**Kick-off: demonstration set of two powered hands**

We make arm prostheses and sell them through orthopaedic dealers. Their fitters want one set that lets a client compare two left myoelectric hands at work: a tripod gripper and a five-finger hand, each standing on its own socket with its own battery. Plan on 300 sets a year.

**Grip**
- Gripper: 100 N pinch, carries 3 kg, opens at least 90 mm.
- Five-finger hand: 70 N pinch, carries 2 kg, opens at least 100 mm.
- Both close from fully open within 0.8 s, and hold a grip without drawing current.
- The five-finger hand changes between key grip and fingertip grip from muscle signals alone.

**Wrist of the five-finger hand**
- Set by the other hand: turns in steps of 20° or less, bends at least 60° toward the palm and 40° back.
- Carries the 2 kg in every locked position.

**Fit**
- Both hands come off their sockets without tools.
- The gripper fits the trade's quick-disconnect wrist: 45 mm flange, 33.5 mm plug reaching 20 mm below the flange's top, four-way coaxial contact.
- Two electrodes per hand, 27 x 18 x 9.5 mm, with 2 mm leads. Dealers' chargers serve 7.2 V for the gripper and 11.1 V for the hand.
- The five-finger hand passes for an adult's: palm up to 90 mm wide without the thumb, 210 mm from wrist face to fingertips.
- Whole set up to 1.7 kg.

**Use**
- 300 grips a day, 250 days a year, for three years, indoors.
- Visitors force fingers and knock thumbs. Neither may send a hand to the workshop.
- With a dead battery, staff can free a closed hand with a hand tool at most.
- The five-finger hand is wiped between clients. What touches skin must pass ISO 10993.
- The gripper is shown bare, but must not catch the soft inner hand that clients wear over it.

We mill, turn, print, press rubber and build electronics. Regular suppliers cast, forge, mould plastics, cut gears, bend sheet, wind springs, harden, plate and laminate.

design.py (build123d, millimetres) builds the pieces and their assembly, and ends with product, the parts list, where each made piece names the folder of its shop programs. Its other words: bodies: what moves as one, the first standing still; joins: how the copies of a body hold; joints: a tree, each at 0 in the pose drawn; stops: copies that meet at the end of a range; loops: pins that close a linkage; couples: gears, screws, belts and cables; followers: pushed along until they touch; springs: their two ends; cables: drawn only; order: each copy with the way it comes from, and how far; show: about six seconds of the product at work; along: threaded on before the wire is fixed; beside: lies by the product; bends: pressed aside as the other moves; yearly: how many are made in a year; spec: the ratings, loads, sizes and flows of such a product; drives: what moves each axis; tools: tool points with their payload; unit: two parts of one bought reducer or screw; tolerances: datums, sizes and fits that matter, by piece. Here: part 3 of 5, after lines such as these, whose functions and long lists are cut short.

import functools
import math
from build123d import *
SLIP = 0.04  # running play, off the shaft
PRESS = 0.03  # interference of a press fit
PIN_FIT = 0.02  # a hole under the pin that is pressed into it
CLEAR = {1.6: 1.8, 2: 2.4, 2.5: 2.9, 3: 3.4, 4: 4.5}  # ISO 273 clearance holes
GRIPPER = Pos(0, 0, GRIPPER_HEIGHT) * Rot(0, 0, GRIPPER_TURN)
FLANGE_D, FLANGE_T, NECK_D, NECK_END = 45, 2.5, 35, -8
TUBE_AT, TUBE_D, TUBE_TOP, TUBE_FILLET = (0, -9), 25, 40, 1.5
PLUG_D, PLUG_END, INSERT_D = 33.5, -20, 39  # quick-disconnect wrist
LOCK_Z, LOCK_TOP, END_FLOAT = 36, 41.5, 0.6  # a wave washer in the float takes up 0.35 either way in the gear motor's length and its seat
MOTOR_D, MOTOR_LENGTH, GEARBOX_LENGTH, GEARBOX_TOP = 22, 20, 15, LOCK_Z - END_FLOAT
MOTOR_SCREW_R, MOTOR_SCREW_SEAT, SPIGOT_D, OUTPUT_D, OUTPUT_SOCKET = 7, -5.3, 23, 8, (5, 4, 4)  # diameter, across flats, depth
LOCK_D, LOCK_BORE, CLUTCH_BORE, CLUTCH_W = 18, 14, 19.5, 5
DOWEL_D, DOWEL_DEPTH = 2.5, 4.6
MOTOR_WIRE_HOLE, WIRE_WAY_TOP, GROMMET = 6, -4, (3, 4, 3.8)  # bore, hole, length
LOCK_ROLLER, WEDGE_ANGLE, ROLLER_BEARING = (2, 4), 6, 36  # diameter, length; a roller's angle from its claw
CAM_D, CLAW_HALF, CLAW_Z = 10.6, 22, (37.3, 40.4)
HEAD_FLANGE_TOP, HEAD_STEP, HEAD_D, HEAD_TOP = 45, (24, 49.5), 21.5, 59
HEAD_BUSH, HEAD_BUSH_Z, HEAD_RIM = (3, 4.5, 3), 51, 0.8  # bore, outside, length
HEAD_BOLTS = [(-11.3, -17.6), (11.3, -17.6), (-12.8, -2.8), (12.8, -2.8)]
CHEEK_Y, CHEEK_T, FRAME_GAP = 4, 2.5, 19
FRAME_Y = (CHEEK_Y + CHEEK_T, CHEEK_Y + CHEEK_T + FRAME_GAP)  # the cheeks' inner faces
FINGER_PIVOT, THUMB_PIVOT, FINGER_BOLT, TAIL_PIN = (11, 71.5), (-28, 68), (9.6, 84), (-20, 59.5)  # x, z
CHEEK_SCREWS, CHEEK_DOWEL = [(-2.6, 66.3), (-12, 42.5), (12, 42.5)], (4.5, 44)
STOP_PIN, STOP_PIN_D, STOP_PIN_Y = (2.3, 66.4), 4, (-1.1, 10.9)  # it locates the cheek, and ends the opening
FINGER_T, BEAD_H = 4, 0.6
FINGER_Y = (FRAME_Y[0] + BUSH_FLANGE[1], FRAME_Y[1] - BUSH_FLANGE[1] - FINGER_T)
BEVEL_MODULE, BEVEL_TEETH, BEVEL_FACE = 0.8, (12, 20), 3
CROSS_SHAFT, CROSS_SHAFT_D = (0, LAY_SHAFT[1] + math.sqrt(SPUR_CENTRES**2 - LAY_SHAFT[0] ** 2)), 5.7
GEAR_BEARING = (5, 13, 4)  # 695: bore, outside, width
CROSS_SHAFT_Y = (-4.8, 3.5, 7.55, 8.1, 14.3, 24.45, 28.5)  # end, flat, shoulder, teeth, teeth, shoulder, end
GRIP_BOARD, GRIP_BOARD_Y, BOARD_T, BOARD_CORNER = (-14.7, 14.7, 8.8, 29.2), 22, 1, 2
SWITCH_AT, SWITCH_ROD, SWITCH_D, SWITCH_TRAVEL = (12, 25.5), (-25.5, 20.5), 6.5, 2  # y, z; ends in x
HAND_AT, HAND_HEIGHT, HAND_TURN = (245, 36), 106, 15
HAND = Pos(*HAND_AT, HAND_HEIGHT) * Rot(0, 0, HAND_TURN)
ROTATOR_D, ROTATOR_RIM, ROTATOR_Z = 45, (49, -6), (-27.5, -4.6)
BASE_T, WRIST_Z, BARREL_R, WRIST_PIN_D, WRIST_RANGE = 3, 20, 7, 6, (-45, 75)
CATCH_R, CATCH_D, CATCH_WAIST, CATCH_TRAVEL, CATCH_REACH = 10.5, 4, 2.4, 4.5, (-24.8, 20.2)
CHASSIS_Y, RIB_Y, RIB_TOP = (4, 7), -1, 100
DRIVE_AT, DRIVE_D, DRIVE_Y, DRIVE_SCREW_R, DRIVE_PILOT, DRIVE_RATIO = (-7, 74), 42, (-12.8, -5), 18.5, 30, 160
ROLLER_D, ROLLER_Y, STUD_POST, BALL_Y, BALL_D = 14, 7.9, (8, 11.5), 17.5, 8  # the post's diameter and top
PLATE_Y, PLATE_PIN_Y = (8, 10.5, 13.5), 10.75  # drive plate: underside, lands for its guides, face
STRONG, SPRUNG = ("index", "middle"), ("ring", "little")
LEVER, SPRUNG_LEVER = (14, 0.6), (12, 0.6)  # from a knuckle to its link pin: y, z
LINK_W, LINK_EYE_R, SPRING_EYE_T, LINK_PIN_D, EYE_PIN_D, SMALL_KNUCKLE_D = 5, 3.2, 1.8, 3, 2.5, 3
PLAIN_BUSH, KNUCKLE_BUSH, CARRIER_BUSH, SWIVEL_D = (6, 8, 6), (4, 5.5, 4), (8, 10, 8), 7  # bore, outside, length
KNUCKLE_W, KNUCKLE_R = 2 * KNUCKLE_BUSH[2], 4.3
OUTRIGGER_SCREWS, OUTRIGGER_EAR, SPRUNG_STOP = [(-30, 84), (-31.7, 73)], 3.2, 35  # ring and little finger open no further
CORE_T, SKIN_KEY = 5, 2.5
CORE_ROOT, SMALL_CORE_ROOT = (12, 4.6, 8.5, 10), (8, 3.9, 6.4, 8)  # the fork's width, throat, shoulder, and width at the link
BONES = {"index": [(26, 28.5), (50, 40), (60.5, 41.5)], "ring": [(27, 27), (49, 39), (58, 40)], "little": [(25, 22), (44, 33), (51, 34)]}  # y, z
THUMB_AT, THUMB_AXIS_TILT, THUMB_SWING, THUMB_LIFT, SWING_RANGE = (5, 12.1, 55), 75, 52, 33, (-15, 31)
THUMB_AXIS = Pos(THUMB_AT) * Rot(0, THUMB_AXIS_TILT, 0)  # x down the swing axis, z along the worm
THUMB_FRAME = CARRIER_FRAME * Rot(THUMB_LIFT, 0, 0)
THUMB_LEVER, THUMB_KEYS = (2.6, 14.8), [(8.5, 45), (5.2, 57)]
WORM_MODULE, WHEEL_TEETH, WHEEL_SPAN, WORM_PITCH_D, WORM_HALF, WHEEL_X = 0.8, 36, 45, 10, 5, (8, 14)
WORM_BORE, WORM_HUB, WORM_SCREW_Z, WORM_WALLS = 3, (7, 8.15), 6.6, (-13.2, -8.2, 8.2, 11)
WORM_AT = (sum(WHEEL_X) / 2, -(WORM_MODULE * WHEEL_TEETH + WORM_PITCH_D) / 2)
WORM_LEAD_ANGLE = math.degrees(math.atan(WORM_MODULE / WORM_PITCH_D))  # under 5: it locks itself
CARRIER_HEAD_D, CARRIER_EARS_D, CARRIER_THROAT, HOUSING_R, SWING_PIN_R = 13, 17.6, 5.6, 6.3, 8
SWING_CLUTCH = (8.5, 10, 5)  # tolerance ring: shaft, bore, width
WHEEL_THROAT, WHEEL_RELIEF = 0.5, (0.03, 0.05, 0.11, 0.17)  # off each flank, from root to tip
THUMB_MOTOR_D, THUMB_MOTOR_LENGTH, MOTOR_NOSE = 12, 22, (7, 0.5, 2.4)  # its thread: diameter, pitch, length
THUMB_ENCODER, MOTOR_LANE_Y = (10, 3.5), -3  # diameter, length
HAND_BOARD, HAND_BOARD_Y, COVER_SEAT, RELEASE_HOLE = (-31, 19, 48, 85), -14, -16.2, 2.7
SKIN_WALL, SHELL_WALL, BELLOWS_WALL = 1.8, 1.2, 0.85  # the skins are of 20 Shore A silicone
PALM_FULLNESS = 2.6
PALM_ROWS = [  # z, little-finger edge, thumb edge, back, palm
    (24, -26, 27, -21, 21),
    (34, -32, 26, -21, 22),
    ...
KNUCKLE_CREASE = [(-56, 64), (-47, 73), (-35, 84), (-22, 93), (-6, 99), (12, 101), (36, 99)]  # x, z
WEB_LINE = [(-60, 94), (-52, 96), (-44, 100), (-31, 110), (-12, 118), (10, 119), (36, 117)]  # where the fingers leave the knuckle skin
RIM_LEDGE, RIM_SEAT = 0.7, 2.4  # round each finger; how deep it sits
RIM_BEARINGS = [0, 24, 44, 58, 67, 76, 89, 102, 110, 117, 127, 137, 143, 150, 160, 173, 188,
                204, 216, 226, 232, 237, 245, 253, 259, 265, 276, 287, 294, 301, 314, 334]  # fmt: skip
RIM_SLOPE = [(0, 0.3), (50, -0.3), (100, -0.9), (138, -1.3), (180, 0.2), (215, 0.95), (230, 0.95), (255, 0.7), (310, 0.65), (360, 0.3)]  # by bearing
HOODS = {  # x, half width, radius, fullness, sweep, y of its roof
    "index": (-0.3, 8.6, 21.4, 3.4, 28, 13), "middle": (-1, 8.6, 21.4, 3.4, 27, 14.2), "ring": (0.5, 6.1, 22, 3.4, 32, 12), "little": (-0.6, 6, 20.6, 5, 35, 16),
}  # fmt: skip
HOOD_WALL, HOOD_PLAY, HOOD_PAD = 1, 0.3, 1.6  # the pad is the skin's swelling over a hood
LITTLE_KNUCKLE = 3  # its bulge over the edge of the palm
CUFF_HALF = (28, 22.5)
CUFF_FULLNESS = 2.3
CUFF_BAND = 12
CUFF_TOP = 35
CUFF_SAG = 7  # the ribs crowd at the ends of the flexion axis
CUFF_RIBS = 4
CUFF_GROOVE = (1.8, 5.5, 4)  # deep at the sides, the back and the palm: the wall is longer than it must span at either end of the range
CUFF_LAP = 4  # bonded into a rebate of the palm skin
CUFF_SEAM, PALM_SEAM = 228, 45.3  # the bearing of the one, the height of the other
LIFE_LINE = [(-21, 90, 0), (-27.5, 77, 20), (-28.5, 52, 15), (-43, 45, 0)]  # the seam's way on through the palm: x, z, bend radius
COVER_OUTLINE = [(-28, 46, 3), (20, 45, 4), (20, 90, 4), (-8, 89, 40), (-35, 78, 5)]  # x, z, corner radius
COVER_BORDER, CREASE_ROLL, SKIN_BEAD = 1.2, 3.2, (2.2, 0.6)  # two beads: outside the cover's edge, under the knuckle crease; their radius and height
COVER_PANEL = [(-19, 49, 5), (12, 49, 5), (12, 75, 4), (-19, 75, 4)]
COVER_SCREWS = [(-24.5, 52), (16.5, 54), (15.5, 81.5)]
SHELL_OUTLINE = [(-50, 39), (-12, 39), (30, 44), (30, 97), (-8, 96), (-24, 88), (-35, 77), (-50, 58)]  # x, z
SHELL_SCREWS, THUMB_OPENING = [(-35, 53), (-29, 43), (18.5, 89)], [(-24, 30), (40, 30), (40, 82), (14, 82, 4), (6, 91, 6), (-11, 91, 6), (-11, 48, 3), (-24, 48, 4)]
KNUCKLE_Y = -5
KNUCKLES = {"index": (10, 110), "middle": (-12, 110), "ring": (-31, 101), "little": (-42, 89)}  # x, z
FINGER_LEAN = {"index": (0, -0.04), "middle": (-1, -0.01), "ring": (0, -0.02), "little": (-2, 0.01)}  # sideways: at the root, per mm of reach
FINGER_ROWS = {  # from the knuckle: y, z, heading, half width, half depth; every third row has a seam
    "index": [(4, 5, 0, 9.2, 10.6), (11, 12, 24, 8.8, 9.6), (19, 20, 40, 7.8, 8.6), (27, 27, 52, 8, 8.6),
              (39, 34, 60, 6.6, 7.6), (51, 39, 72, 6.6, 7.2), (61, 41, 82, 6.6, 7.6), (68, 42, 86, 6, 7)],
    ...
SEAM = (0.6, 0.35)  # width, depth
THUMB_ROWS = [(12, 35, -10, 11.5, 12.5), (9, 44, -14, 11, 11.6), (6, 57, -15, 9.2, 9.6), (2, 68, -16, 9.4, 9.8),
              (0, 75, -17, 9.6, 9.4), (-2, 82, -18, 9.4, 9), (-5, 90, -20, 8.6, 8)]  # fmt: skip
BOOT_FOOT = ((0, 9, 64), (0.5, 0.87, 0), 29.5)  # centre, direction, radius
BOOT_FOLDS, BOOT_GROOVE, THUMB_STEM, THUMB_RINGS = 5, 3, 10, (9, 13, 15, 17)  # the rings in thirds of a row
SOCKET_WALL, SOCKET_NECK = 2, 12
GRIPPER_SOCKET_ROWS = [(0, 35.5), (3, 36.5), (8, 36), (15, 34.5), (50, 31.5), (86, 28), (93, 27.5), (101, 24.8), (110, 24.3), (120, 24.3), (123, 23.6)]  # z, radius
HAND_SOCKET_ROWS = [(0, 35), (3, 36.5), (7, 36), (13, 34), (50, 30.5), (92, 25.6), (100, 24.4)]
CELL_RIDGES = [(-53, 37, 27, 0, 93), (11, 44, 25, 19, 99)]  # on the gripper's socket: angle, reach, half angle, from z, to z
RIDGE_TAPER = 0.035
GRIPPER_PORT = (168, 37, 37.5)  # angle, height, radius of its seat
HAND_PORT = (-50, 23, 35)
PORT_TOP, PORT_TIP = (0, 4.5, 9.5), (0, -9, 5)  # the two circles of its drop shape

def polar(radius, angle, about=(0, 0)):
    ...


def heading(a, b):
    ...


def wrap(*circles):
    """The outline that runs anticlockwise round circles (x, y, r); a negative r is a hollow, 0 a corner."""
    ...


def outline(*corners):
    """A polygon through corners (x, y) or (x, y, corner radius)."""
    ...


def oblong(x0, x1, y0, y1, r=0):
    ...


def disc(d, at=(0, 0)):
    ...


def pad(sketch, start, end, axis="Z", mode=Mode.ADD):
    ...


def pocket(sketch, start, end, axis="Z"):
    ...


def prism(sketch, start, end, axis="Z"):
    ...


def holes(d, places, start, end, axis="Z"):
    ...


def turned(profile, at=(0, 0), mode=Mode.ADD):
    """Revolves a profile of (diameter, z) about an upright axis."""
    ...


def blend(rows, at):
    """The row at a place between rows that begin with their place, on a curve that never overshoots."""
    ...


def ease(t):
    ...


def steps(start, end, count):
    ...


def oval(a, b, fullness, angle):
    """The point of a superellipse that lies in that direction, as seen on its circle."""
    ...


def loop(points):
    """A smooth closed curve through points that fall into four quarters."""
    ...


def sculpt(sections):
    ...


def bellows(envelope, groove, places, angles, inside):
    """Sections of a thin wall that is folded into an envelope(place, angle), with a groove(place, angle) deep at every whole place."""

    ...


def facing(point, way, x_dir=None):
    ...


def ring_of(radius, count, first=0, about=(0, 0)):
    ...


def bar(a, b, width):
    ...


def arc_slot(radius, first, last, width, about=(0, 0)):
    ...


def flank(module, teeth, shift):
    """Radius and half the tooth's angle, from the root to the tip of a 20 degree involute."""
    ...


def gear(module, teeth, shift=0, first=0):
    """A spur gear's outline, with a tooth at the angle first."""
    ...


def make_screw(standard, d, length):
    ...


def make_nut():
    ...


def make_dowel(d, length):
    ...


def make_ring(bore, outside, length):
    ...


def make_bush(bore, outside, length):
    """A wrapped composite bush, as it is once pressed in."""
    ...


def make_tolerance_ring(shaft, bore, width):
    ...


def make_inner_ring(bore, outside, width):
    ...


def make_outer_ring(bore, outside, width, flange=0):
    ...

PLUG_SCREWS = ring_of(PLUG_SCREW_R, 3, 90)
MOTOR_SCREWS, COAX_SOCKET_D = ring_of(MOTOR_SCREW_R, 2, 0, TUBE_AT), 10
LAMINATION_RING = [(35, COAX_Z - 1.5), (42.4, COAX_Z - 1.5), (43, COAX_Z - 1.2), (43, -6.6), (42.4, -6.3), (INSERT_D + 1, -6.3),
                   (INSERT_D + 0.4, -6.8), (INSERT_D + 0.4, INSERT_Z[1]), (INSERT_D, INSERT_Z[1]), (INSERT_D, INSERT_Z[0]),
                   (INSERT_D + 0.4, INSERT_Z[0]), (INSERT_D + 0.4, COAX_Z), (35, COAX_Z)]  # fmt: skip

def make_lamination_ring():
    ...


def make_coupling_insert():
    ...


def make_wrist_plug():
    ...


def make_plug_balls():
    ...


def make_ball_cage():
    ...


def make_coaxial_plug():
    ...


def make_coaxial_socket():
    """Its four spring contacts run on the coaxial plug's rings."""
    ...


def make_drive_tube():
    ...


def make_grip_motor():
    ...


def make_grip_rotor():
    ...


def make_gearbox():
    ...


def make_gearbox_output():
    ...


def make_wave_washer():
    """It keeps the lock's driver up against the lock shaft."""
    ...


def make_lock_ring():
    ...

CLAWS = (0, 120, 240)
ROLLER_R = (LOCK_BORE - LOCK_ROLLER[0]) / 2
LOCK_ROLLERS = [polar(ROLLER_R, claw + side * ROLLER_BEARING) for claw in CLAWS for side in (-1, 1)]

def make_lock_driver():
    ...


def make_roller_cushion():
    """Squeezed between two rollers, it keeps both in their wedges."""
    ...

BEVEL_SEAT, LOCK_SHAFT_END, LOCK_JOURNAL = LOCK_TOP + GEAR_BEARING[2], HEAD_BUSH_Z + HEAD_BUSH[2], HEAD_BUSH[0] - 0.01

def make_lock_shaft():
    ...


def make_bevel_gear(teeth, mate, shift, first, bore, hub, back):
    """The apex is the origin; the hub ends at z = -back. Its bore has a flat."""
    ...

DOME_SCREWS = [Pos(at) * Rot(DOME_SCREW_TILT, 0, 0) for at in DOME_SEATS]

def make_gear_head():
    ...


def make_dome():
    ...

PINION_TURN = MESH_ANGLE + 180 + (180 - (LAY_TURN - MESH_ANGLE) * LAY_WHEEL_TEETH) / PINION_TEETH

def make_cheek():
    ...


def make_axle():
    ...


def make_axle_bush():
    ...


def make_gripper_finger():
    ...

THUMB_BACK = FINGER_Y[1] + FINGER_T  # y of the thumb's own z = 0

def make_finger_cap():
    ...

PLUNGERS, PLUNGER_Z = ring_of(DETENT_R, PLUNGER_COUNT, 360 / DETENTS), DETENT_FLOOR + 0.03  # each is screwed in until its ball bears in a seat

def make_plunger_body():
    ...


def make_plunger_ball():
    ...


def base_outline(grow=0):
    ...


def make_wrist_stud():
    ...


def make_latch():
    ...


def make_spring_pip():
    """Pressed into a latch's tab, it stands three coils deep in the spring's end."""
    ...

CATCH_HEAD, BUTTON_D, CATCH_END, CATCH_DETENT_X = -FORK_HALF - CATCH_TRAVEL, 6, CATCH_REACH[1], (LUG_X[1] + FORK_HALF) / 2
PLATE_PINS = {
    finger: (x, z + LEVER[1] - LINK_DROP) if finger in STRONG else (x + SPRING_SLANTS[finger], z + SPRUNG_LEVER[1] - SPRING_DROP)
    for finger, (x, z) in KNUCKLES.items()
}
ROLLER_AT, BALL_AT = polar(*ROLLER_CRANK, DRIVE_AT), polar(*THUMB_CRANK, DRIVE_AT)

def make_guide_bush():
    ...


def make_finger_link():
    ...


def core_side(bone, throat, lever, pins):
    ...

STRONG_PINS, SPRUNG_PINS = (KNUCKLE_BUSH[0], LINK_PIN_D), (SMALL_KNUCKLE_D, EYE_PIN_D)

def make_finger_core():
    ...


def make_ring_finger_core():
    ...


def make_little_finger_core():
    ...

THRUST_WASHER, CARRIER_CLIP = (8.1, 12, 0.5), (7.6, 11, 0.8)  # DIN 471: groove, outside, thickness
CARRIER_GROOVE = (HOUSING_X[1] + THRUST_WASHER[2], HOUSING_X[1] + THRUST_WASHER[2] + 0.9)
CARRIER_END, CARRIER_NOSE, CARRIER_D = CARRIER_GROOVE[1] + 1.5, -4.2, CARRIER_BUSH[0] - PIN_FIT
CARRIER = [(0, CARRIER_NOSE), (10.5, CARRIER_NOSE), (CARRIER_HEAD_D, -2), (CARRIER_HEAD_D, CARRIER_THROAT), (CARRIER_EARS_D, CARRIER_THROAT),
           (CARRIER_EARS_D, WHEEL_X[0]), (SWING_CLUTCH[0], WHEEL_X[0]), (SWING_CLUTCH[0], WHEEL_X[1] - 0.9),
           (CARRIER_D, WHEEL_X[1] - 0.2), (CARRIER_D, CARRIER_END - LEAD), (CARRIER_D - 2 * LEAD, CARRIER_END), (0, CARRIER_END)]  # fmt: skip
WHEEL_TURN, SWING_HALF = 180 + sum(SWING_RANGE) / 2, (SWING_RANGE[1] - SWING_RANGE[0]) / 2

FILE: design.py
def make_thumb_carrier():
    """A tolerance ring holds the worm wheel on it. A knock slips the ring until an ear lands on the chassis, and the wearer pushes the thumb back."""
    drop = THUMB_AT[1] - CHASSIS_Y[1] - 0.1
    ears = [Rot(0, 0, THUMB_SWING + end) * oblong(0, drop, *sorted((0, side * CARRIER_EARS_D))) for end, side in zip(SWING_RANGE, (-1, 1))]
    with BuildPart() as carrier:
        turned(CARRIER)
        pocket(disc(CARRIER_EARS_D + 1) - disc(CARRIER_HEAD_D) - ears, CARRIER_THROAT, WHEEL_X[0])
        pocket(disc(CARRIER_HEAD_D) - disc(CARRIER_CLIP[0]), *CARRIER_GROOVE)
        pocket(oblong(-KNUCKLE_W / 2 - 0.1, KNUCKLE_W / 2 + 0.1, -8, 8), CARRIER_NOSE, CARRIER_THROAT)
        holes(KNUCKLE_BUSH[0] - PIN_FIT, [(0, 0)], -8, 8, "X")
    return carrier.part


def wheel_blank():
    """Nine teeth of the wheel, the outer flanks sloped, and a lobe whose slot ends the swing on a pin: the motor finds its zero there."""
    root_r, tip_r = WORM_MODULE * (WHEEL_TEETH / 2 - 1.25) - 0.2, WORM_MODULE * (WHEEL_TEETH / 2 + 1) + WHEEL_THROAT
    roots, tips = ([polar(r, way * (WHEEL_SPAN - short)) for way in (-1, 1)] for r, short in ((root_r, 1), (tip_r + 1, 6)))
    rim = disc(2 * tip_r) & outline((0, 0), roots[0], tips[0], (30, 0), tips[1], roots[1])
    web = wrap((0, 0, CARRIER_HEAD_D / 2), *[(*at, 0) for at in roots], *[(*polar(SWING_PIN_R, 90 + way * SWING_HALF), 2.9) for way in (0, 1)])
    return rim + web - arc_slot(SWING_PIN_R, 90 - SWING_HALF, 90 + SWING_HALF, DOWEL_D + 0.1)


WORM_LEAD = math.pi * WORM_MODULE
WORM_GAP = WORM_LEAD / 2  # at the pitch line
WHEEL_GAPS = steps(-WHEEL_SPAN, WHEEL_SPAN, round(WHEEL_SPAN * WHEEL_TEETH / 180))[1:-1]


def throat_profile():
    """A gap between two of the wheel's teeth, and their tips: radius from the worm's axis, and z along it."""
    flanks = [polar(r, 180 / WHEEL_TEETH - half) for r, half in flank(WORM_MODULE, WHEEL_TEETH, 0)[::2]]
    side = [(-WORM_AT[1] - x, z + relief) for (x, z), relief in zip(flanks, WHEEL_RELIEF)]
    side.append((side[-1][0], 0.75 * WORM_LEAD))
    return [(r, -z) for r, z in side[::-1]] + side


def make_worm_wheel():
    """Its teeth are throated, so that they bear on the worm along a line."""
    width, profile = WHEEL_X[1] - WHEEL_X[0], throat_profile()
    twist = math.degrees(width * math.tan(math.radians(WORM_LEAD_ANGLE)) / (WORM_MODULE * WHEEL_TEETH / 2))
    teeth = gear(WORM_MODULE, WHEEL_TEETH, WHEEL_THROAT / WORM_MODULE, -twist / 2)
    throat = Pos(-WORM_AT[1], 0) * Rot(-WORM_LEAD_ANGLE, 0, 0) * Solid.revolve(outline((0, profile[0][1]), *profile, (0, profile[-1][1])), 360, Axis.Y)
    with BuildPart() as wheel:
        add(Solid.extrude_linear_with_rotation(Pos(0, 0, -width / 2) * teeth, (0, 0, 0), (0, 0, width), twist))
        pad(wheel_blank(), -width, width, mode=Mode.INTERSECT)
        for gap in WHEEL_GAPS:
            add(Rot(0, 0, gap) * throat, mode=Mode.SUBTRACT)
        holes(SWING_CLUTCH[1], [(0, 0)], -width, width)
    return wheel.part


def make_worm():
    pitch_r, flare = WORM_PITCH_D / 2, math.tan(math.radians(20))
    depths = (-1.25 * WORM_MODULE, 1.2 * WORM_MODULE)
    gap = [(pitch_r + h, way * (WORM_GAP / 2 + h * flare)) for way in (-1, 1) for h in depths[::-way]]
    turn = Solid.sweep(Plane.XZ * outline(*gap), Edge.make_helix(WORM_LEAD, WORM_LEAD, pitch_r), is_frenet=True)
    with BuildPart() as worm:
        pad(Rot(0, 0, 90) * disc(WORM_PITCH_D + 2 * WORM_MODULE), -WORM_HALF, WORM_HALF)
        for k in range(-3, 3):
            add(Pos(0, 0, k * WORM_LEAD) * turn, mode=Mode.SUBTRACT)
        pad(disc(WORM_HUB[0]), -WORM_HUB[1], WORM_HUB[1])
        holes(WORM_BORE, [(0, 0)], -WORM_HUB[1], WORM_HUB[1])
        holes(1.6, [(0, WORM_SCREW_Z)], 0, WORM_HUB[0], "X")  # for the set screw
    return worm.part


def make_set_screw():
    with BuildPart() as screw:
        turned([(0, 0), (0.9, 0), (1.6, 0.35), (1.6, 2), (0, 2)])
        pocket(outline(*ring_of(0.4, 6)), 1.2, 2)
    return screw.part


THUMB_MOTOR_Z, SHAFT_FLAT = (WORM_WALLS[0] - THUMB_MOTOR_LENGTH, WORM_WALLS[0]), 1.2


def make_thumb_motor():
    back, front = THUMB_MOTOR_Z
    with BuildPart() as motor:
        pad(disc(THUMB_MOTOR_D), back + THUMB_ENCODER[1], front)
        pad(disc(THUMB_ENCODER[0]), back, front)
        pad(disc(MOTOR_NOSE[0]), front, front + MOTOR_NOSE[2])
        pocket(disc(WORM_BORE + PRESS), front - 6, front + MOTOR_NOSE[2])
        pocket(disc(5), front - 6, front - 4)
    return motor.part


def make_thumb_motor_shaft():
    """It runs in both walls of the chassis."""
    with BuildPart() as shaft:
        pad(disc(WORM_BORE - PRESS), THUMB_MOTOR_Z[1] - 5, WORM_WALLS[-1])
        pocket(oblong(SHAFT_FLAT, 2, -2, 2), WORM_HALF, WORM_HUB[1])
        pad(disc(4.8), THUMB_MOTOR_Z[1] - 5.9, THUMB_MOTOR_Z[1] - 4.1)
    return shaft.part


THUMB_ROOT_R = 4.6

def make_thumb_core():
    side = [(0, 0, THUMB_ROOT_R), (8.2, 5.9, -3.6), (*THUMB_LEVER, 5.5), (10.5, 35, 5.5), (5.2, 57, 4.8), (-4.5, 88, 2.5), (5.2, 57, 4.8), (-4, 36, -9),
            (*THUMB_LEVER, 5.5)]  # fmt: skip
    with BuildPart() as core:
        pad(wrap(*side), -CORE_T / 2, CORE_T / 2, "X")
        pad(disc(2 * THUMB_ROOT_R - 0.2), -KNUCKLE_W / 2, KNUCKLE_W / 2, "X")
        holes(KNUCKLE_BUSH[1], [(0, 0)], -KNUCKLE_W, KNUCKLE_W, "X")
        holes(SWIVEL_D - PIN_FIT, [THUMB_LEVER], -CORE_T, CORE_T, "X")
        holes(SKIN_KEY, THUMB_KEYS, -CORE_T, CORE_T, "X")  # the skin keys through these
    return core.part


THUMB_BALL = (THUMB_FRAME * Pos(0, *THUMB_LEVER)).position
CRANK_BALL = Vector(BALL_AT[0], BALL_Y, BALL_AT[1])
THUMB_LINK = CRANK_BALL - THUMB_BALL
CLEVIS_GAP, CLEVIS_HALF, CLEVIS_THROAT, CLEVIS_END = 8, 6, 9.5, 13.5


def make_thumb_clevis():
    """From its pin, z toward the crank."""
    with BuildPart() as clevis:
        face = outline((-CLEVIS_HALF, -4), (CLEVIS_HALF, -4), (CLEVIS_HALF, CLEVIS_THROAT + 1, 2), (2.6, CLEVIS_END), (-2.6, CLEVIS_END), (-CLEVIS_HALF, CLEVIS_THROAT + 1, 2))
        pad(face - oblong(-CLEVIS_GAP / 2, CLEVIS_GAP / 2, -8, CLEVIS_THROAT, 1.6), -2.8, 2.8, "Y")
        pad(bar((0, 0), (0, 20), 5.6), -CLEVIS_HALF, CLEVIS_HALF, "X", Mode.INTERSECT)
        holes(LINK_PIN_D - PIN_FIT, [(0, 0)], -CLEVIS_HALF, CLEVIS_HALF, "X")
        holes(3, [(0, 0)], CLEVIS_THROAT, CLEVIS_END)
    return clevis.part


def make_pivot_ball():
    with BuildPart() as ball:
        Sphere(2.8)
        pad(disc(4), 0.05 - CLEVIS_GAP / 2, CLEVIS_GAP / 2 - 0.05)
        holes(LINK_PIN_D, [(0, 0)], -4, 4)
    return ball.part


def make_pivot_race():
    with BuildPart() as race:
        pad(disc(SWIVEL_D), -1.4, 1.4)
        Sphere(2.83, mode=Mode.SUBTRACT)
    return race.part


def make_ball_stud():
    seat = STUD_POST[1] - BALL_Y
    with BuildPart() as stud:
        Sphere(BALL_D / 2)
        turned([(0, seat - 6), (4, seat - 6), (4, seat), (7, seat), (7, seat + 0.3), (4, seat + 1), (4, 0), (0, 0)])
        pocket(outline(*ring_of(1.45, 6)), 1.8, BALL_D / 2)
    return stud.part


def make_ball_eye():
    """From the ball, x toward the thumb."""
    shoulder = THUMB_LINK.length - CLEVIS_END
    with BuildPart() as eye:
        turned([(0, -1.4), (BALL_D + 0.6, -1.4), (BALL_D + 4, -0.9), (BALL_D + 4, 0.9), (BALL_D + 0.6, 1.4), (0, 1.4)])
        pad(disc(3), 4.8, shoulder + 4, "X")
        pad(disc(4.4), 6, shoulder, "X")
        Sphere(BALL_D / 2 + 0.03, mode=Mode.SUBTRACT)
    return eye.part


# ---- Five-finger hand: skin and cover
def palm_point(z, angle, inset=0):
    x0, x1, y0, y1 = blend(PALM_ROWS, z)
    x, y = oval((x1 - x0) / 2 - inset, (y1 - y0) / 2 - inset, PALM_FULLNESS, angle)
    return Vector((x0 + x1) / 2 + x, (y0 + y1) / 2 + y, z)


@functools.cache
def palm_body(inset=0):
    levels = steps(PALM_ROWS[0][0], PALM_ROWS[-1][0], 16)
    return sculpt([[palm_point(z, 150 + 15 * k, inset) for k in range(24)] for z in levels])


def above(curve, lift=0):
    """All that lies above a curve of (x, z), right through the hand."""
    ends = [curve[-1], (curve[-1][0], 160), (curve[0][0], 160), curve[0]]
    edges = [Edge.make_spline([Vector(p) for p in curve]), *(Edge.make_line(a, b) for a, b in zip(ends, ends[1:]))]
    return prism(Pos(0, lift) * Face(Wire(edges)), -70, 70, "Y")


def cuff_line(x, z=CUFF_TOP):
    return z - CUFF_SAG * max(z - CUFF_BAND, 0) / (CUFF_TOP - CUFF_BAND) * (x / CUFF_HALF[0]) ** 2


def above_cuff(lift=0):
    return above([(x, cuff_line(x)) for x in steps(-56, 56, 8)], lift)


def thumb_stem(grow=0):
    root = Face(loop(digit_section(THUMB_ROWS[0], (0, 0), grow - 1 - SKIN_WALL)))
    return Solid.extrude(root, Vector(0, *THUMB_ROWS[0][:2]).normalized() * -THUMB_STEM)


def boot_point(place, angle, inset=0):
    """On the mound round the thumb's root; places count folds, up to its neck."""
    foot, foot_way, foot_r = Vector(BOOT_FOOT[0]), Vector(BOOT_FOOT[1]), BOOT_FOOT[2]
    y, z, lean, _, neck_r = THUMB_ROWS[0]
    neck, t = Plane(THUMB_FRAME * Pos(0, y, z) * Rot(-lean, 0, 0)), (place + 2.25) / (BOOT_FOLDS + 2)
    way, r = foot_way + (neck.z_dir - foot_way) * t, neck_r + (foot_r - neck_r) * (1 - t**2.2) + 0.4 - t - inset
    plane = Plane(foot + (neck.origin - foot) * t - way * (0.2 + inset) * t, x_dir=way.cross(Vector(0, 0, -1)), z_dir=way)
    return plane.from_local_coords(oval(r * (0.92 + 0.5 * t * (1 - t) ** 2), r, 2 + 0.3 * (1 - t), angle))


def boot_body(inside=False):
    """Thin and deeply folded, so that it follows the thumb by bending only; a flange in its neck grips the thumb's stem."""
    angles, (y, z, lean, *_), last = range(0, 360, 30), THUMB_ROWS[0], BOOT_FOLDS - 0.5
    foot, tip = ([[boot_point(place, angle, 1.1 * inside) for angle in angles] for place in places] for places in (steps(-2, -0.75, 5), [last + 0.75]))
    folds = bellows(boot_point, lambda place, _: BOOT_GROOVE * (place < last), steps(-0.5, last, 8 * BOOT_FOLDS) + steps(last, last + 0.5, 4)[1:], angles, inside)
    body = sculpt(foot + folds + tip) - THUMB_FRAME * Pos(0, y, z) * Rot(-lean, 0, 0) * prism(disc(60), -0.2 - 1.2 * inside, 15)
    return body + THUMB_FRAME * thumb_stem(0.1) if inside else body


def cover_prism(gap=0):
    return prism(Face(outline(*COVER_OUTLINE).outer_wire().offset_2d(gap)) if gap else outline(*COVER_OUTLINE), -40, -8, "Y")


@functools.cache
def palm_form(inset=0):
    body = palm_body(inset) + boot_body(inset > 0)
    if inset:
        body += palm_body(SKIN_WALL - BELLOWS_WALL - 0.05) - above_cuff(CUFF_LAP + 0.2)  # rebate for the cuff
    return (body & above_cuff(-inset / 4)) - above(KNUCKLE_CREASE, inset / 4)


def back_bead(path):
    """A soft bead on the back of the hand, along places (x, z); its ends fade into the skin."""
    (radius, height), line, last = SKIN_BEAD, [], len(path) - 1
    for k, (x, z) in enumerate(path):
        sunk = radius + 0.2 - (height + 0.2) * ease(min(k, last - k) / 2)
        back = [palm_point(z, angle, sunk) for angle in range(180, 361, 3)]
        line.append(Vector(x, blend([(p.X, p.Y) for p in back], x)[0], z))
    ways = [line[min(k + 1, last)] - line[max(k - 1, 0)] for k in range(last + 1)]
    planes = [Plane(at, x_dir=way.cross(Vector(0, 1, 0)), z_dir=way) for at, way in zip(line, ways)]
    return Solid.make_loft([Wire.make_circle(radius, Plane(plane.origin, x_dir=-plane.y_dir, z_dir=plane.z_dir)) for plane in planes])


def palm_outside():
    """Open for the cover, round which it is stretched and has a raised border; a fine seam runs round the back, and up the palm."""
    seam = prism(oblong(-50, 35, -30, 0), PALM_SEAM, PALM_SEAM + SEAM[0]) - palm_body(SEAM[1])
    life_line = prism(outline(*LIFE_LINE, *[(x + SEAM[0], z - SEAM[0] / 2, r) for x, z, r in LIFE_LINE[::-1]]), 3, 40, "Y") - palm_body(SEAM[1])
    edge = outline(*COVER_OUTLINE).outer_wire().offset_2d(COVER_BORDER)
    border = sorted(((p.X, p.Y) for p in edge.positions(steps(0, 1, 80)[1:]) if p.Y > PALM_SEAM + 2), key=lambda at: (heading((0, 65), at) + 90) % 360)
    roll = [(x, blend(KNUCKLE_CREASE, x)[0] - CREASE_ROLL) for x in steps(-41, 22, 16)]
    return palm_form() + back_bead(border) + back_bead(roll) - seam - life_line - cover_prism(-0.1)


def make_palm_skin():
    with BuildPart() as skin:
        add(palm_outside())
        add(palm_form(SKIN_WALL), mode=Mode.SUBTRACT)
    return skin.part


@functools.cache
def shell_room():
    return palm_body(SKIN_WALL + 0.08) & prism(outline(*SHELL_OUTLINE), -40, 40, "Y")


SHELL_SPLIT, SHELL_SEAT = sum(CHASSIS_Y) / 2, CHASSIS_Y[1] + 1.5


def shell_lug(at):
    return bar(at, (at[0] + math.copysign(20, at[0]), at[1]), 6.2)


def make_palm_shell():
    """The firm palm under the skin; it keeps skin and object off the drive plate."""
    with BuildPart() as shell:
        add(prism(oblong(-60, 40, 30, 100), SHELL_SPLIT + 0.1, 40, "Y") - palm_body(SKIN_WALL + SHELL_WALL))
        for at in SHELL_SCREWS:
            pad(shell_lug(at), CHASSIS_Y[1], 30, "Y")
        add(shell_room(), mode=Mode.INTERSECT)
        pocket(outline(*THUMB_OPENING), 0, 40, "Y")
        holes(2.5, SHELL_SCREWS, 0, 40, "Y")
        holes(4.5, SHELL_SCREWS, SHELL_SEAT, 40, "Y")
    return shell.part


def board_room():
    x0, x1, z0, z1 = HAND_BOARD
    return oblong(x0 - 0.4, x1 + 0.2, z0 - 0.4, z1 + 0.4, BOARD_CORNER)


def make_back_shell():
    """Its rim round the cover carries the edge of the skin."""
    with BuildPart() as shell:
        add(prism(oblong(-60, 40, 30, 100), -40, SHELL_SPLIT - 0.1, "Y") - palm_body(SKIN_WALL + SHELL_WALL))
        for at in SHELL_SCREWS:
            pad(shell_lug(at), CHASSIS_Y[0] - 5.5, CHASSIS_Y[0], "Y")
        add(shell_room(), mode=Mode.INTERSECT)
        add(cover_prism(0.3), mode=Mode.SUBTRACT)
        pocket(board_room() + oblong(-40, -25, 73, 88), -40, -8, "Y")  # the rim ends bluntly at the board's corner
        holes(1.7, SHELL_SCREWS, CHASSIS_Y[0] - 5.5, CHASSIS_Y[0], "Y")
    return shell.part


def make_back_cover():
    board_face = HAND_BOARD_Y - BOARD_T
    with BuildPart() as cover:
        add(cover_prism() - palm_body(SKIN_WALL))
        for at in COVER_SCREWS:
            pad(disc(6.4, at), -30, board_face, "Y")
        add(palm_body(), mode=Mode.INTERSECT)
        add(prism(outline(*COVER_PANEL), -40, -8, "Y") - palm_body(0.3), mode=Mode.SUBTRACT)  # the sunk panel
        pocket(board_room(), board_face, -8, "Y")
        holes(CLEAR[2], COVER_SCREWS, -30, board_face, "Y")
        holes(4.4, COVER_SCREWS, -30, COVER_SEAT, "Y")
    return cover.part


def cuff_point(place, angle):
    """On the crests of its ribs, and then on its lap; places count ribs, up to the palm skin."""
    z = CUFF_BAND + (CUFF_TOP - CUFF_BAND) * place / CUFF_RIBS
    x, y = oval(*CUFF_HALF, CUFF_FULLNESS + (PALM_FULLNESS - CUFF_FULLNESS) * ease(place / CUFF_RIBS), angle)
    crest = Vector(x, y, cuff_line(x, z))
    return crest + (lap_point(z - CUFF_TOP, angle, SKIN_WALL - BELLOWS_WALL) - crest) * ease(2 * (place - CUFF_RIBS) + 1)


def cuff_groove(place, angle):
    (side, back, palm), (_, toward) = CUFF_GROOVE, polar(1, angle)
    return (side + ((palm if toward > 0 else back) - side) * toward**2) * (-0.5 < place < CUFF_RIBS - 0.5)


def lap_point(height, angle, inset):
    """In the palm skin, so far above its lower edge."""
    point = palm_point(CUFF_TOP, angle, inset)
    for _ in range(4):
        point = palm_point(cuff_line(point.X) + height, angle, inset)
    return point


def cuff_body(inside=False):
    places = steps(-2.25, -0.75, 6) + steps(-0.5, CUFF_RIBS, 8 * CUFF_RIBS + 4) + steps(CUFF_RIBS + 0.25, CUFF_RIBS + 1, 3)
    ribs = bellows(cuff_point, cuff_groove, places, range(150, 510, 15), inside)
    run_out = [[point + Vector(0, 0, t * (CUFF_TOP + 3 * CUFF_LAP - point.Z)) for point in ribs[-1]] for t in steps(0.2, 1, 4)]
    return sculpt(ribs + run_out)


@functools.cache
def cuff_form(inset=0):
    body = cuff_body(inset > 0) - above_cuff(CUFF_LAP + inset / 4) - prism(disc(90), -10, -inset / 4)
    return body - prism(disc(90) - base_outline(0.03), -10, BASE_T) if inset else body  # its bead is bonded round the wrist base


def cuff_outside():
    return cuff_form() + prism(disc(SEAM[0], oval(*CUFF_HALF, CUFF_FULLNESS, CUFF_SEAM)), 0, CUFF_BAND - 3)


def make_cuff():
    with BuildPart() as cuff:
        add(cuff_outside())
        add(cuff_form(SKIN_WALL), mode=Mode.SUBTRACT)
    return cuff.part


def digit_point(row, lean, grow, angle, fullness=2.15):
    y, z, way, half_width, half_depth = row
    x, deep = oval(half_width + grow, half_depth + grow, fullness, angle)
    y, z = polar(deep, -way, (y, z))
    return Vector(x + lean[0] + lean[1] * y, y, z)


def digit_section(row, lean, grow, fullness=2.15):
    return [digit_point(row, lean, grow, 105 + 30 * k, fullness) for k in range(12)]


def digit_root(rows, lean, grow=0):
    table = [(k, *row) for k, row in enumerate(rows)]
    return sculpt([digit_section(blend(table, k), lean, grow) for k in steps(0, 3, 18)])


def tip_rows(rows):
    """The rows in finer steps, and those that round the tip."""
    table = [(k, *row) for k, row in enumerate(rows)]
    fine = [blend(table, k) for k in steps(0, len(rows) - 1, 3 * (len(rows) - 1))]
    y, z, way, half_width, half_depth = rows[-1]
    for angle in (20, 38, 55, 70, 82):
        size, reach = polar(1, angle)
        fine.append((*polar(half_depth * reach, 90 - way, (y, z)), way, half_width * size, half_depth * size))
    return fine


def digit_body(rows, lean=(0, 0), seams=(9, 18)):
    """A finger or thumb with its round tip, and a fine seam at each joint."""
    body = sculpt([digit_section(row, lean, 0) for row in tip_rows(rows)])
    for row in (tip_rows(rows)[k] for k in seams):
        seam = Face(loop(digit_section(row, lean, 1)), [loop(digit_section(row, lean, -SEAM[1]))])
        body -= Solid.extrude(seam, (0, *polar(SEAM[0], 90 - row[2])))
    return body


def finger_form(finger):
    return digit_body(FINGER_ROWS[finger], FINGER_LEAN[finger]) & knuckle(finger).inverse() * above(WEB_LINE, -RIM_SEAT)


def digit_skin(form, core):
    with BuildPart() as skin:
        add(form)
        add(core, mode=Mode.SUBTRACT)
    return skin.part


def make_index_finger():
    return digit_skin(finger_form("index"), make_finger_core())


def make_middle_finger():
    return digit_skin(finger_form("middle"), make_finger_core())


def make_ring_finger():
    return digit_skin(finger_form("ring"), make_ring_finger_core())


def make_little_finger():
    return digit_skin(finger_form("little"), make_little_finger_core())


def thumb_form():
    """With a stem that sits in the neck of the palm's bellows."""
    return digit_body(THUMB_ROWS, seams=THUMB_RINGS) + thumb_stem()


def make_thumb():
    return digit_skin(thumb_form(), make_thumb_core())


def knuckle(finger):
    return Pos(KNUCKLES[finger][0], KNUCKLE_Y, KNUCKLES[finger][1])


def rim_point(finger, angle, inset):
    """Where the web line crosses a finger's side."""
    table = [(k, *row) for k, row in enumerate(FINGER_ROWS[finger])]
    side = [knuckle(finger).position + digit_point(blend(table, k), FINGER_LEAN[finger], RIM_LEDGE - inset, angle) for k in steps(0, 1.5 if 0 < angle < 180 else 3, 12)]
    return Vector(blend([(p.Z + inset - blend(WEB_LINE, p.X)[0], *p) for p in side], 0))


def knuckle_rim(inset):
    """The lobed rim round the four fingers, anticlockwise from the thumb's side."""
    lobes = [[rim_point(finger, angle, inset) for angle in (0, 50, 90, 130, 180, 230, 270, 310)] for finger in KNUCKLES]
    palm, back = [lobes[0][0]], []
    for lobe, beside in zip(lobes, lobes[1:] + [None]):
        palm += lobe[1:4] + ([(lobe[3] + beside[1]) / 2] if beside else [lobe[4]])
        back += lobe[:4:-1] + ([(lobe[5] + beside[7]) / 2 + Vector(inset / 3, 0.5 * abs((lobe[5] - beside[7]).X) - 3, 0)] if beside else [])
    return palm + back[::-1]


def crease_point(angle, inset):
    point = palm_point(PALM_ROWS[-2][0], angle, inset)
    return palm_point(blend(KNUCKLE_CREASE, point.X)[0], angle, inset)


@functools.cache
def knuckle_form(inset=0):
    """Rises from the crease, rolls out over it, and closes in on the fingers."""
    sections = [[] for _ in range(17)]
    for angle, top in zip(RIM_BEARINGS, knuckle_rim(inset)):
        swell = LITTLE_KNUCKLE * ease(1 - abs(angle - 180) / 50)
        foot, roll = crease_point(angle, inset + 1), crease_point(angle, inset - 0.2 - swell / 3) + Vector(0, 0, 3)
        rise, way = (top - roll).length / 3, Vector(0, blend(RIM_SLOPE, angle)[0], 0.75)
        handles = [roll, roll + Vector(-1.5 * swell, 0, rise), top - way * rise - Vector(swell, 0, 0), top]
        sweep = [sum((p * (math.comb(3, k) * t**k * (1 - t) ** (3 - k)) for k, p in enumerate(handles)), Vector()) for t in steps(0, 1, 9)]
        start, end = Vector(foot.X, foot.Y, 85 + foot.X / 3), Vector(top.X, top.Y + 7 * way.Y, 129 + top.X / 3)
        run_in, run_out = [start + (foot - start) * t for t in steps(0, 1, 3)], [top + (end - top) * t for t in steps(0, 1, 3)]
        for section, point in zip(sections, run_in + sweep + run_out[1:]):
            section.append(point)
    return (sculpt(sections) & above(KNUCKLE_CREASE, -inset / 4)) - above(WEB_LINE, -inset)


def finger_opening(finger):
    rows = FINGER_ROWS[finger]
    deeper = [(rows[0][0] - 2.5, rows[0][1] - 3.5, *rows[0][2:]), *rows[1:]]
    return knuckle(finger) * digit_root(deeper, FINGER_LEAN[finger], 0.15) & above(WEB_LINE, -RIM_SEAT - 0.2)


def hood_body(finger, grow=0):
    """Turned about the finger's knuckle pin."""
    x, half, radius, fullness, *_ = HOODS[finger]
    rim = [Vector(oval(half + grow, radius + grow, fullness, -angle)) for angle in steps(0, 180, 12)]
    return Pos(x, 0) * Solid.revolve(Face(Wire([Edge.make_spline(rim), Edge.make_line(rim[-1], rim[0])])), 360, Axis.X)


def hood(finger):
    """Bonded on the fork under a finger's skin. As the finger opens it rises out of the knuckle skin, and leaves no gap."""
    (width, throat, shoulder, narrow), gap, *eyes = (CORE_ROOT, LINK_W, LEVER, STRONG_PINS) if finger in STRONG else (SMALL_CORE_ROOT, OUTRIGGER_EAR, SPRUNG_LEVER, SPRUNG_PINS)
    (*_, sweep, roof), ear = HOODS[finger], Pos(0.1, 0.1) * core_side(BONES.get(finger, BONES["index"]), throat, *eyes) & oblong(5, 20, -10, shoulder + 0.1)
    skin, ceiling = (knuckle(finger).inverse() * above(WEB_LINE, -RIM_SEAT - under) for under in (0.05, HOOD_WALL))
    hub, neck = (oblong(-over / 2 - 0.1, over / 2 + 0.1, -5, reach) for over, reach in ((width, 9.6), (CORE_T, roof)))
    room = prism(oblong(-narrow / 2 - 0.1, narrow / 2 + 0.1, -5, 30), -20, 20) & hood_body(finger, -HOOD_WALL)
    with BuildPart() as shell:
        add(hood_body(finger))
        add(Rot(-sweep, 0, 0) * skin, mode=Mode.INTERSECT)
        add(skin, mode=Mode.SUBTRACT)
        add(room - ceiling, mode=Mode.SUBTRACT)
        pocket(oblong(-15, 15, -30, 5.5) + neck, -30, 30)
        pocket(hub, -20, shoulder + 0.1)
        for side in (-1, 1):
            pocket(ear, side * gap / 2, side * (narrow / 2 + 0.1), "X")
    return shell.part


def make_index_hood():
    return hood("index")


def make_middle_hood():
    return hood("middle")


def make_ring_hood():
    return hood("ring")


def make_little_hood():
    return hood("little")


def knuckle_room(finger):
    """Inside the skin, for a hood's whole sweep."""
    return knuckle(finger) * (hood_body(finger, HOOD_PLAY) & prism(outline((4.6, -2.6), (26, -14.5), (26, 25), (4.6, 25)), -15, 15, "X"))


def knuckle_outside():
    """With a pad under each finger."""
    form = knuckle_form()
    for finger in KNUCKLES:
        swelling = knuckle(finger) * (hood_body(finger, HOOD_PAD) & prism(outline((3, -3.8), (30, -19), (30, 30), (3, 30)), -15, 15, "X"))
        form += (swelling & above(KNUCKLE_CREASE, 0.3)) - above(WEB_LINE, -0.3)
    for finger in KNUCKLES:
        form -= finger_opening(finger)
    return form


def make_knuckle_skin():
    with BuildPart() as skin:
        add(knuckle_outside())
        add(knuckle_form(SKIN_WALL), mode=Mode.SUBTRACT)
        for finger in KNUCKLES:
            add(knuckle_room(finger), mode=Mode.SUBTRACT)
    return skin.part


# ---- Sockets
def socket_radius(rows, port, ridges, z, angle):
    """The cone, swollen smoothly round the charging port and over each cell."""
    r = blend(rows, z)[0]
    off = math.radians((angle - port[0] + 180) % 360 - 180)
    boss = ease((1.7 - math.hypot(off * r / 10, (z - port[1]) / 14)) / 0.75)
    swells = [boss * ((port[2] + 0.3) / math.cos(min(abs(off), 0.27)) - r)]
    for bearing, reach, half, z0, z1 in ridges:
        off = abs((angle - bearing + 180) % 360 - 180)
        crown = reach + RIDGE_TAPER * (z1 - z) - r
        swells.append(crown * math.exp(-((off / half) ** 2.4)) * ease((z - z0 + 12) / 24) * ease((z1 + 7 - z) / 14))
    return r + math.hypot(*swells)


def socket_body(rows, port, ridges, inset=0):
    sections = []
    for z in steps(0, rows[-1][0], 20 if inset else 40):
        angles = [90 + 7.5 * k for k in range(48)]
        sections.append([Vector(*polar(min(socket_radius(rows, port, ridges, z + dz, a) for dz in (-inset, inset)) - inset, a), z) for a in angles])
    return sculpt(sections)


FLOOR_T, FLOOR_D, FLOOR_SCREW_R = 3.5, 66, 29
FLOOR_SCREWS = ring_of(FLOOR_SCREW_R, 3, 100)
LEAD_HOLES = [(118, 16), (134, 16)]  # for the electrode leads: angle, height
LEAD_D, LEAD_HOLE = 2, 3.2
CELL_D, CELL_Z = 14.5, (32, 88)
CELLS = [polar(reach - 15, angle) for angle, reach, *_ in CELL_RIDGES]
CELL_FRAME = Pos((Vector(CELLS[0]) + Vector(CELLS[1])) / 2) * Rot(0, 0, heading(*CELLS))  # x from cell to cell, y inward
PACK_BACK, TAPE_T, TAPE_Z = 6.5, 1, (34, 74)
PACK_CELLS, PACK_R, PACK_HEIGHT = ring_of(10.6, 3, 30), 10.4, 53  # three 18500 cells in a case
CONTROLLER = (-15, 15, -9, 14, 8)  # x, x, y, y, height


def port_place(port):
    angle, z, radius = port
    return facing((*polar(radius, angle), z), (*polar(1, angle), 0), (*polar(1, angle + 90), 0))


def drop(inset=0):
    return wrap((*PORT_TOP[:2], PORT_TOP[2] - inset), (*PORT_TIP[:2], PORT_TIP[2] - inset))


def socket(rows, port, ridges, ring_d):
    top = rows[-1][0]
    room = socket_body(rows, port, ridges, SOCKET_WALL) & prism(disc(120), FLOOR_T - 1, top - SOCKET_NECK)
    bosses = [prism(bar(at, polar(2 * FLOOR_SCREW_R, heading((0, 0), at)), 5), FLOOR_T, FLOOR_T + 8) for at in FLOOR_SCREWS]
    with BuildPart() as shell:
        add(socket_body(rows, port, ridges))
        add(room - bosses, mode=Mode.SUBTRACT)
        holes(1.7, FLOOR_SCREWS, FLOOR_T, FLOOR_T + 8)
        pocket(disc(FLOOR_D + 0.4), -1, FLOOR_T)
        pocket(disc(ring_d + 0.1), top - SOCKET_NECK - 1, top + 1)
        add(port_place(port) * prism(drop(-0.2), 0, 5), mode=Mode.SUBTRACT)
        add(port_place(port) * prism(drop(1.8), -9, 1), mode=Mode.SUBTRACT)
        for angle, z in LEAD_HOLES:
            add(Rot(0, 0, angle) * prism(disc(LEAD_HOLE, (0, z)), 25, 40, "X"), mode=Mode.SUBTRACT)
    return shell.part


def make_gripper_socket():
    return socket(GRIPPER_SOCKET_ROWS, GRIPPER_PORT, CELL_RIDGES, LAMINATION_RING[2][0])


def make_hand_socket():
    return socket(HAND_SOCKET_ROWS, HAND_PORT, [], ROTATOR_D)


def floor_plate():
    pad(disc(FLOOR_D), 0, FLOOR_T)
    pocket(disc(2 * FLOOR_SCREW_R - 8), 1.5, FLOOR_T)
    holes(2.5, FLOOR_SCREWS, 0, FLOOR_T)
    holes(4.8, FLOOR_SCREWS, 0, 2)


def make_gripper_floor():
    face = PACK_BACK + TAPE_T
    with BuildPart() as floor:
        floor_plate()
        pad(CELL_FRAME * (oblong(-8, 8, face, face + 2.5) + oblong(-1.2, 1.2, face, face + 9)), 1.5, TAPE_Z[1])  # the pack is taped to it, and comes out with it
    return floor.part


def pack_outline(grow=0):
    return wrap(*[(*at, PACK_R + grow) for at in PACK_CELLS])


def make_hand_floor():
    with BuildPart() as floor:
        floor_plate()
        pad(pack_outline(2) - pack_outline(0.5), 1.5, 11)  # the pack's cradle
    return floor.part


def make_hand_battery():
    with BuildPart() as pack:
        pad(pack_outline(), 0, PACK_HEIGHT)
        fillet(pack.edges().group_by(Axis.Z)[-1], 1)
    return pack.part


def make_gripper_battery():
    with BuildPart() as pack:
        for at in CELLS:
            pad(disc(CELL_D, at), *CELL_Z)
        pad(CELL_FRAME * oblong(-12, 12, PACK_BACK - 4, PACK_BACK), CELL_Z[0], CELL_Z[1] - 10)  # protection board
    return pack.part


def make_tape(width, length):
    with BuildPart() as tape:
        pad(oblong(-width / 2, width / 2, 0, length), 0, TAPE_T)
    return tape.part


def make_lead_grommet():
    """Its z = 0 is the socket's outer face. The lead is bonded into it, and its flange takes the pull."""
    flange = -SOCKET_WALL - 0.5
    with BuildPart() as grommet:
        turned([(LEAD_D, flange - 1), (6, flange - 1), (6, flange), (LEAD_HOLE - SLIP, flange), (LEAD_HOLE - SLIP, 0.5), (LEAD_D, 0.5)])
    return grommet.part


def make_block(x0, x1, y0, y1, height):
    with BuildPart() as block:
        pad(oblong(x0, x1, y0, y1, 3), 0, height)
        fillet(block.edges().group_by(Axis.Z)[-1], 1)
    return block.part


def make_port():
    with BuildPart() as port:
        pad(drop(), 0, 2)
        fillet(port.edges().group_by(Axis.Z)[-1], 1)
        pad(drop(2), -7, 0)
        pocket(drop(2.4), 0.5, 2)
    return port.part


def make_port_face():
    with BuildPart() as face:
        pad(drop(2.4), 0.5, 2)
        pocket(drop(3.4), 1.2, 2)
        holes(1.4, [polar(4.2, angle, PORT_TOP) for angle in (40, 90, 140)], 0.9, 2)  # charging contacts
    return face.part


def make_electrode():
    with BuildPart() as electrode:
        pad(oblong(-27, 0, -9, 9, 3), 0, 9)
        for x in (-22, -13.5, -5):
            pad(oblong(x - 2.2, x + 2.2, -6, 6, 1), 9, 9.5)  # titanium contacts
    return electrode.part


# ---- Placing
def forward(at, y, turn=0):
    """The piece's z points to -y; its x and y lie as x and z."""
    return Pos(at[0], y, at[1]) * Rot(90, 0, 0) * Rot(0, 0, turn)


def backward(at, y, turn=0):
    """The piece's z points to +y."""
    return Pos(at[0], y, at[1]) * Rot(-90, 0, 0) * Rot(0, 0, -turn)


def sideways(x, y, z, turn=0):
    """The piece's z points to +x; its x and y lie as y and z."""
    return Pos(x, y, z) * Location(Plane.YZ) * Rot(0, 0, turn)


def downward(at, z):
    return Pos(*at, z) * Rot(180, 0, 0)


def at_y(at, y):
    return (at[0], y, at[1])


def point(frame, *at):
    return list((frame * Pos(*at)).position)


def direction(frame, *way):
    return list(Vector(point(frame, *way)) - frame.position)


TUBE = GRIPPER * Pos(*TUBE_AT)
GRIPPER_FINGERS = [GRIPPER * forward(FINGER_PIVOT, y + FINGER_T) for y in FINGER_Y]
GRIPPER_THUMB = GRIPPER * forward(THUMB_PIVOT, THUMB_BACK)
CROSS_BEARINGS = [GRIPPER * forward(CROSS_SHAFT, FRAME_Y[0] + 1), GRIPPER * backward(CROSS_SHAFT, FRAME_Y[1] - 1)]
SWITCH = GRIPPER * forward((0, SWITCH_AT[1]), GRIP_BOARD_Y - BOARD_T)
HAND_SOCKET = Pos(*HAND_AT)
SOCKETS = [Pos(0, 0), HAND_SOCKET]
PORTS = [port_place(GRIPPER_PORT), HAND_SOCKET * port_place(HAND_PORT)]
LEAD_EXITS = [place * port_place((*hole, *blend(rows, hole[1]))) for place, rows in zip(SOCKETS, (GRIPPER_SOCKET_ROWS, HAND_SOCKET_ROWS)) for hole in LEAD_HOLES]
DRIVE = HAND * Pos(DRIVE_AT[0], 0, DRIVE_AT[1])
SWING, THUMB = HAND * THUMB_AXIS, HAND * THUMB_FRAME
WORM = SWING * Pos(*WORM_AT) * Rot(0, 0, 90 + WHEEL_TEETH * WHEEL_TURN)
WORM_SCREW = WORM * sideways(SHAFT_FLAT, 0, WORM_SCREW_Z)
FLEXION_PIN = Plane(THUMB_FRAME).x_dir
CLEVIS = HAND * facing(THUMB_BALL, THUMB_LINK, THUMB_LINK.cross(FLEXION_PIN).cross(THUMB_LINK))
BALL_EYE = HAND * facing(CRANK_BALL, THUMB_LINK.cross(Vector(0, 1, 0)).cross(THUMB_LINK), -THUMB_LINK) * Rot(sum(SWING_RANGE) / 2, 0, 0)  # square to its stud at mid swing
LATCHES = [HAND * Rot(0, 0, turn) * Pos(0, 0, BASE_T) for turn in (0, 180)]
PLUNGER_PLACES = [HAND * Pos(*at, PLUNGER_Z) for at in PLUNGERS] + [HAND * backward((CATCH_DETENT_X, WRIST_Z + CATCH_R), -2.6)]
ELECTRODES = [Pos(-182, 45), Pos(-153, -42), Pos(-202, 96), Pos(-232, 156)]


def both_sides(places, front, back):
    """Fasteners that face each other across the gripper's frame: first the front ones."""
    return [GRIPPER * forward(at, front) for at in places] + [GRIPPER * backward(at, back) for at in places]


def knuckle_pin(finger, at, length):
    return HAND * knuckle(finger) * sideways(-length / 2, *at)

def plate_pin(finger, length=0, turn=0):
    return HAND * sideways(PLATE_PINS[finger][0] - length / 2, PLATE_PIN_Y, PLATE_PINS[finger][1], turn)


if __name__ == "__main__":
    cheek, axle, axle_bush, finger, finger_cap = make_cheek(), make_axle(), make_axle_bush(), make_gripper_finger(), make_finger_cap()
    guide_bush, link, core, stud, latch = make_guide_bush(), make_finger_link(), make_finger_core(), make_wrist_stud(), make_latch()
    port, port_face, electrode, nut = make_port(), make_port_face(), make_electrode(), make_nut()
    grommet, lead_grommet = make_ring(GROMMET[0], GROMMET[1] - SLIP, GROMMET[2]), make_lead_grommet()
    plunger, plunger_ball, cushion, pip = make_plunger_body(), make_plunger_ball(), make_roller_cushion(), make_spring_pip()
    # fmt: off
    assembly = Compound(children=[
        Pos(0, 0) * make_gripper_socket(),  # Gripper socket-1
        Pos(0, 0) * make_gripper_floor(),  # Gripper socket floor-1
        Pos(0, 0) * make_gripper_battery(),  # Gripper battery-1
        HAND_SOCKET * make_hand_socket(),  # Hand socket-1
        HAND_SOCKET * make_hand_floor(),  # Hand socket floor-1
        HAND_SOCKET * Pos(0, 0, 1.5 + TAPE_T) * make_hand_battery(),  # Hand battery-1
        HAND_SOCKET * Pos(0, 0, 1.5 + TAPE_T + PACK_HEIGHT) * make_block(*CONTROLLER),  # Controller-1
        CELL_FRAME * forward((0, TAPE_Z[0]), PACK_BACK + TAPE_T) * make_tape(15, TAPE_Z[1] - TAPE_Z[0]),  # Gripper battery pad-1
        HAND_SOCKET * Pos(0, -10, 1.5) * make_tape(22, 22),  # Hand battery pad-1
        *[place * lead_grommet for place in LEAD_EXITS],  # Lead grommet
        *[place * downward(at, 2) * make_screw("TAPPING", 2.2, 6.5) for place in SOCKETS for at in FLOOR_SCREWS],  # Floor screw
        *[place * port for place in PORTS],  # Charging port
        *[place * port_face for place in PORTS],  # Charging port face
        *[place * electrode for place in ELECTRODES],  # Electrode
        GRIPPER * make_lamination_ring(),  # Lamination ring-1
        GRIPPER * make_coaxial_plug(),  # Coaxial plug-1
        GRIPPER * make_coupling_insert(),  # Coupling insert-1
        GRIPPER * make_wrist_plug(),  # Wrist plug-1
        GRIPPER * make_coaxial_socket(),  # Coaxial socket-1
        GRIPPER * make_plug_balls(),  # Wrist ball race-1
        GRIPPER * make_ball_cage(),  # Wrist ball cage-1
        GRIPPER * Pos(0, 0, NECK_END - 3.4) * make_ring(PLUG_D, 37.5, 3.4),  # Wrist ratchet ring-1
        *[GRIPPER * downward(at, NECK_END - 3.5) * make_screw("ISO4762", 2.5, 8) for at in PLUG_SCREWS],  # Plug screw
        GRIPPER * make_drive_tube(),  # Drive tube-1
        TUBE * make_grip_motor(),  # Grip motor-1
        TUBE * make_grip_rotor(),  # Grip motor rotor-1
        TUBE * make_gearbox(),  # Gearbox-1
        TUBE * make_gearbox_output(),  # Gearbox output-1
        TUBE * make_lock_ring(),  # Lock ring-1
        TUBE * Pos(0, 0, LOCK_TOP - CLUTCH_W) * make_tolerance_ring(LOCK_D, CLUTCH_BORE, CLUTCH_W),  # Clutch ring-1
        *[GRIPPER * downward(at, MOTOR_SCREW_SEAT) * make_screw("ISO4762", 2.5, 8) for at in MOTOR_SCREWS],  # Motor screw
        TUBE * Pos(0, 0, GEARBOX_TOP) * make_wave_washer(),  # Wave washer-1
        TUBE * make_lock_driver(),  # Lock driver-1
        *[TUBE * Pos(*at, CLAW_Z[0]) * make_dowel(*LOCK_ROLLER) for at in LOCK_ROLLERS],  # Lock roller
        *[TUBE * Rot(0, 0, claw + 60) * Pos(ROLLER_R - 0.1, 0, CLAW_Z[0]) * cushion for claw in CLAWS],  # Roller cushion
        TUBE * make_lock_shaft(),  # Lock shaft-1
        TUBE * Pos(0, 0, LOCK_TOP) * make_inner_ring(*GEAR_BEARING),  # Head bearing inner-1
        TUBE * Pos(0, 0, LOCK_TOP) * make_outer_ring(*GEAR_BEARING),  # Head bearing outer-1
        TUBE * Pos(0, 0, CROSS_SHAFT[1]) * make_bevel_gear(*BEVEL_TEETH, 0.3, 90, 4, 7, CROSS_SHAFT[1] - BEVEL_SEAT),  # Bevel pinion-1
        TUBE * forward(CROSS_SHAFT, 0, PINION_TURN) * make_bevel_gear(*BEVEL_TEETH[::-1], -0.3, 279 - PINION_TURN, 5, 7.5, CROSS_SHAFT_Y[1] - TUBE_AT[1]),  # Bevel wheel-1
        GRIPPER * make_gear_head(),  # Gear head-1
        TUBE * Pos(0, 0, HEAD_BUSH_Z) * make_bush(*HEAD_BUSH),  # Head bush-1
        *[GRIPPER * Pos(*at, HEAD_FLANGE_TOP) * make_screw("ISO1207", 2, 8) for at in HEAD_BOLTS],  # Head screw
        GRIPPER * make_dome(),  # Dome-1
        *[GRIPPER * place * Rot(0, 0, -45) * make_screw("ISO1207", 1.6, 6) for place in DOME_SCREWS],  # Dome screw
        GRIPPER * backward(STOP_PIN, STOP_PIN_Y[0]) * make_dowel(STOP_PIN_D, STOP_PIN_Y[1] - STOP_PIN_Y[0]),  # Stop pin-1
        GRIPPER * forward(CHEEK_DOWEL, FRAME_Y[0] - 0.2) * make_dowel(DOWEL_D, 6),  # Short pin-1
        *[GRIPPER * forward((0, 0), y) * cheek for y in (FRAME_Y[0], FRAME_Y[1] + CHEEK_T)],  # Cheek
        *[GRIPPER * backward(at, FRAME_Y[0]) * make_screw("ISO7380", 2.5, 6) for at in CHEEK_SCREWS],  # Cheek screw
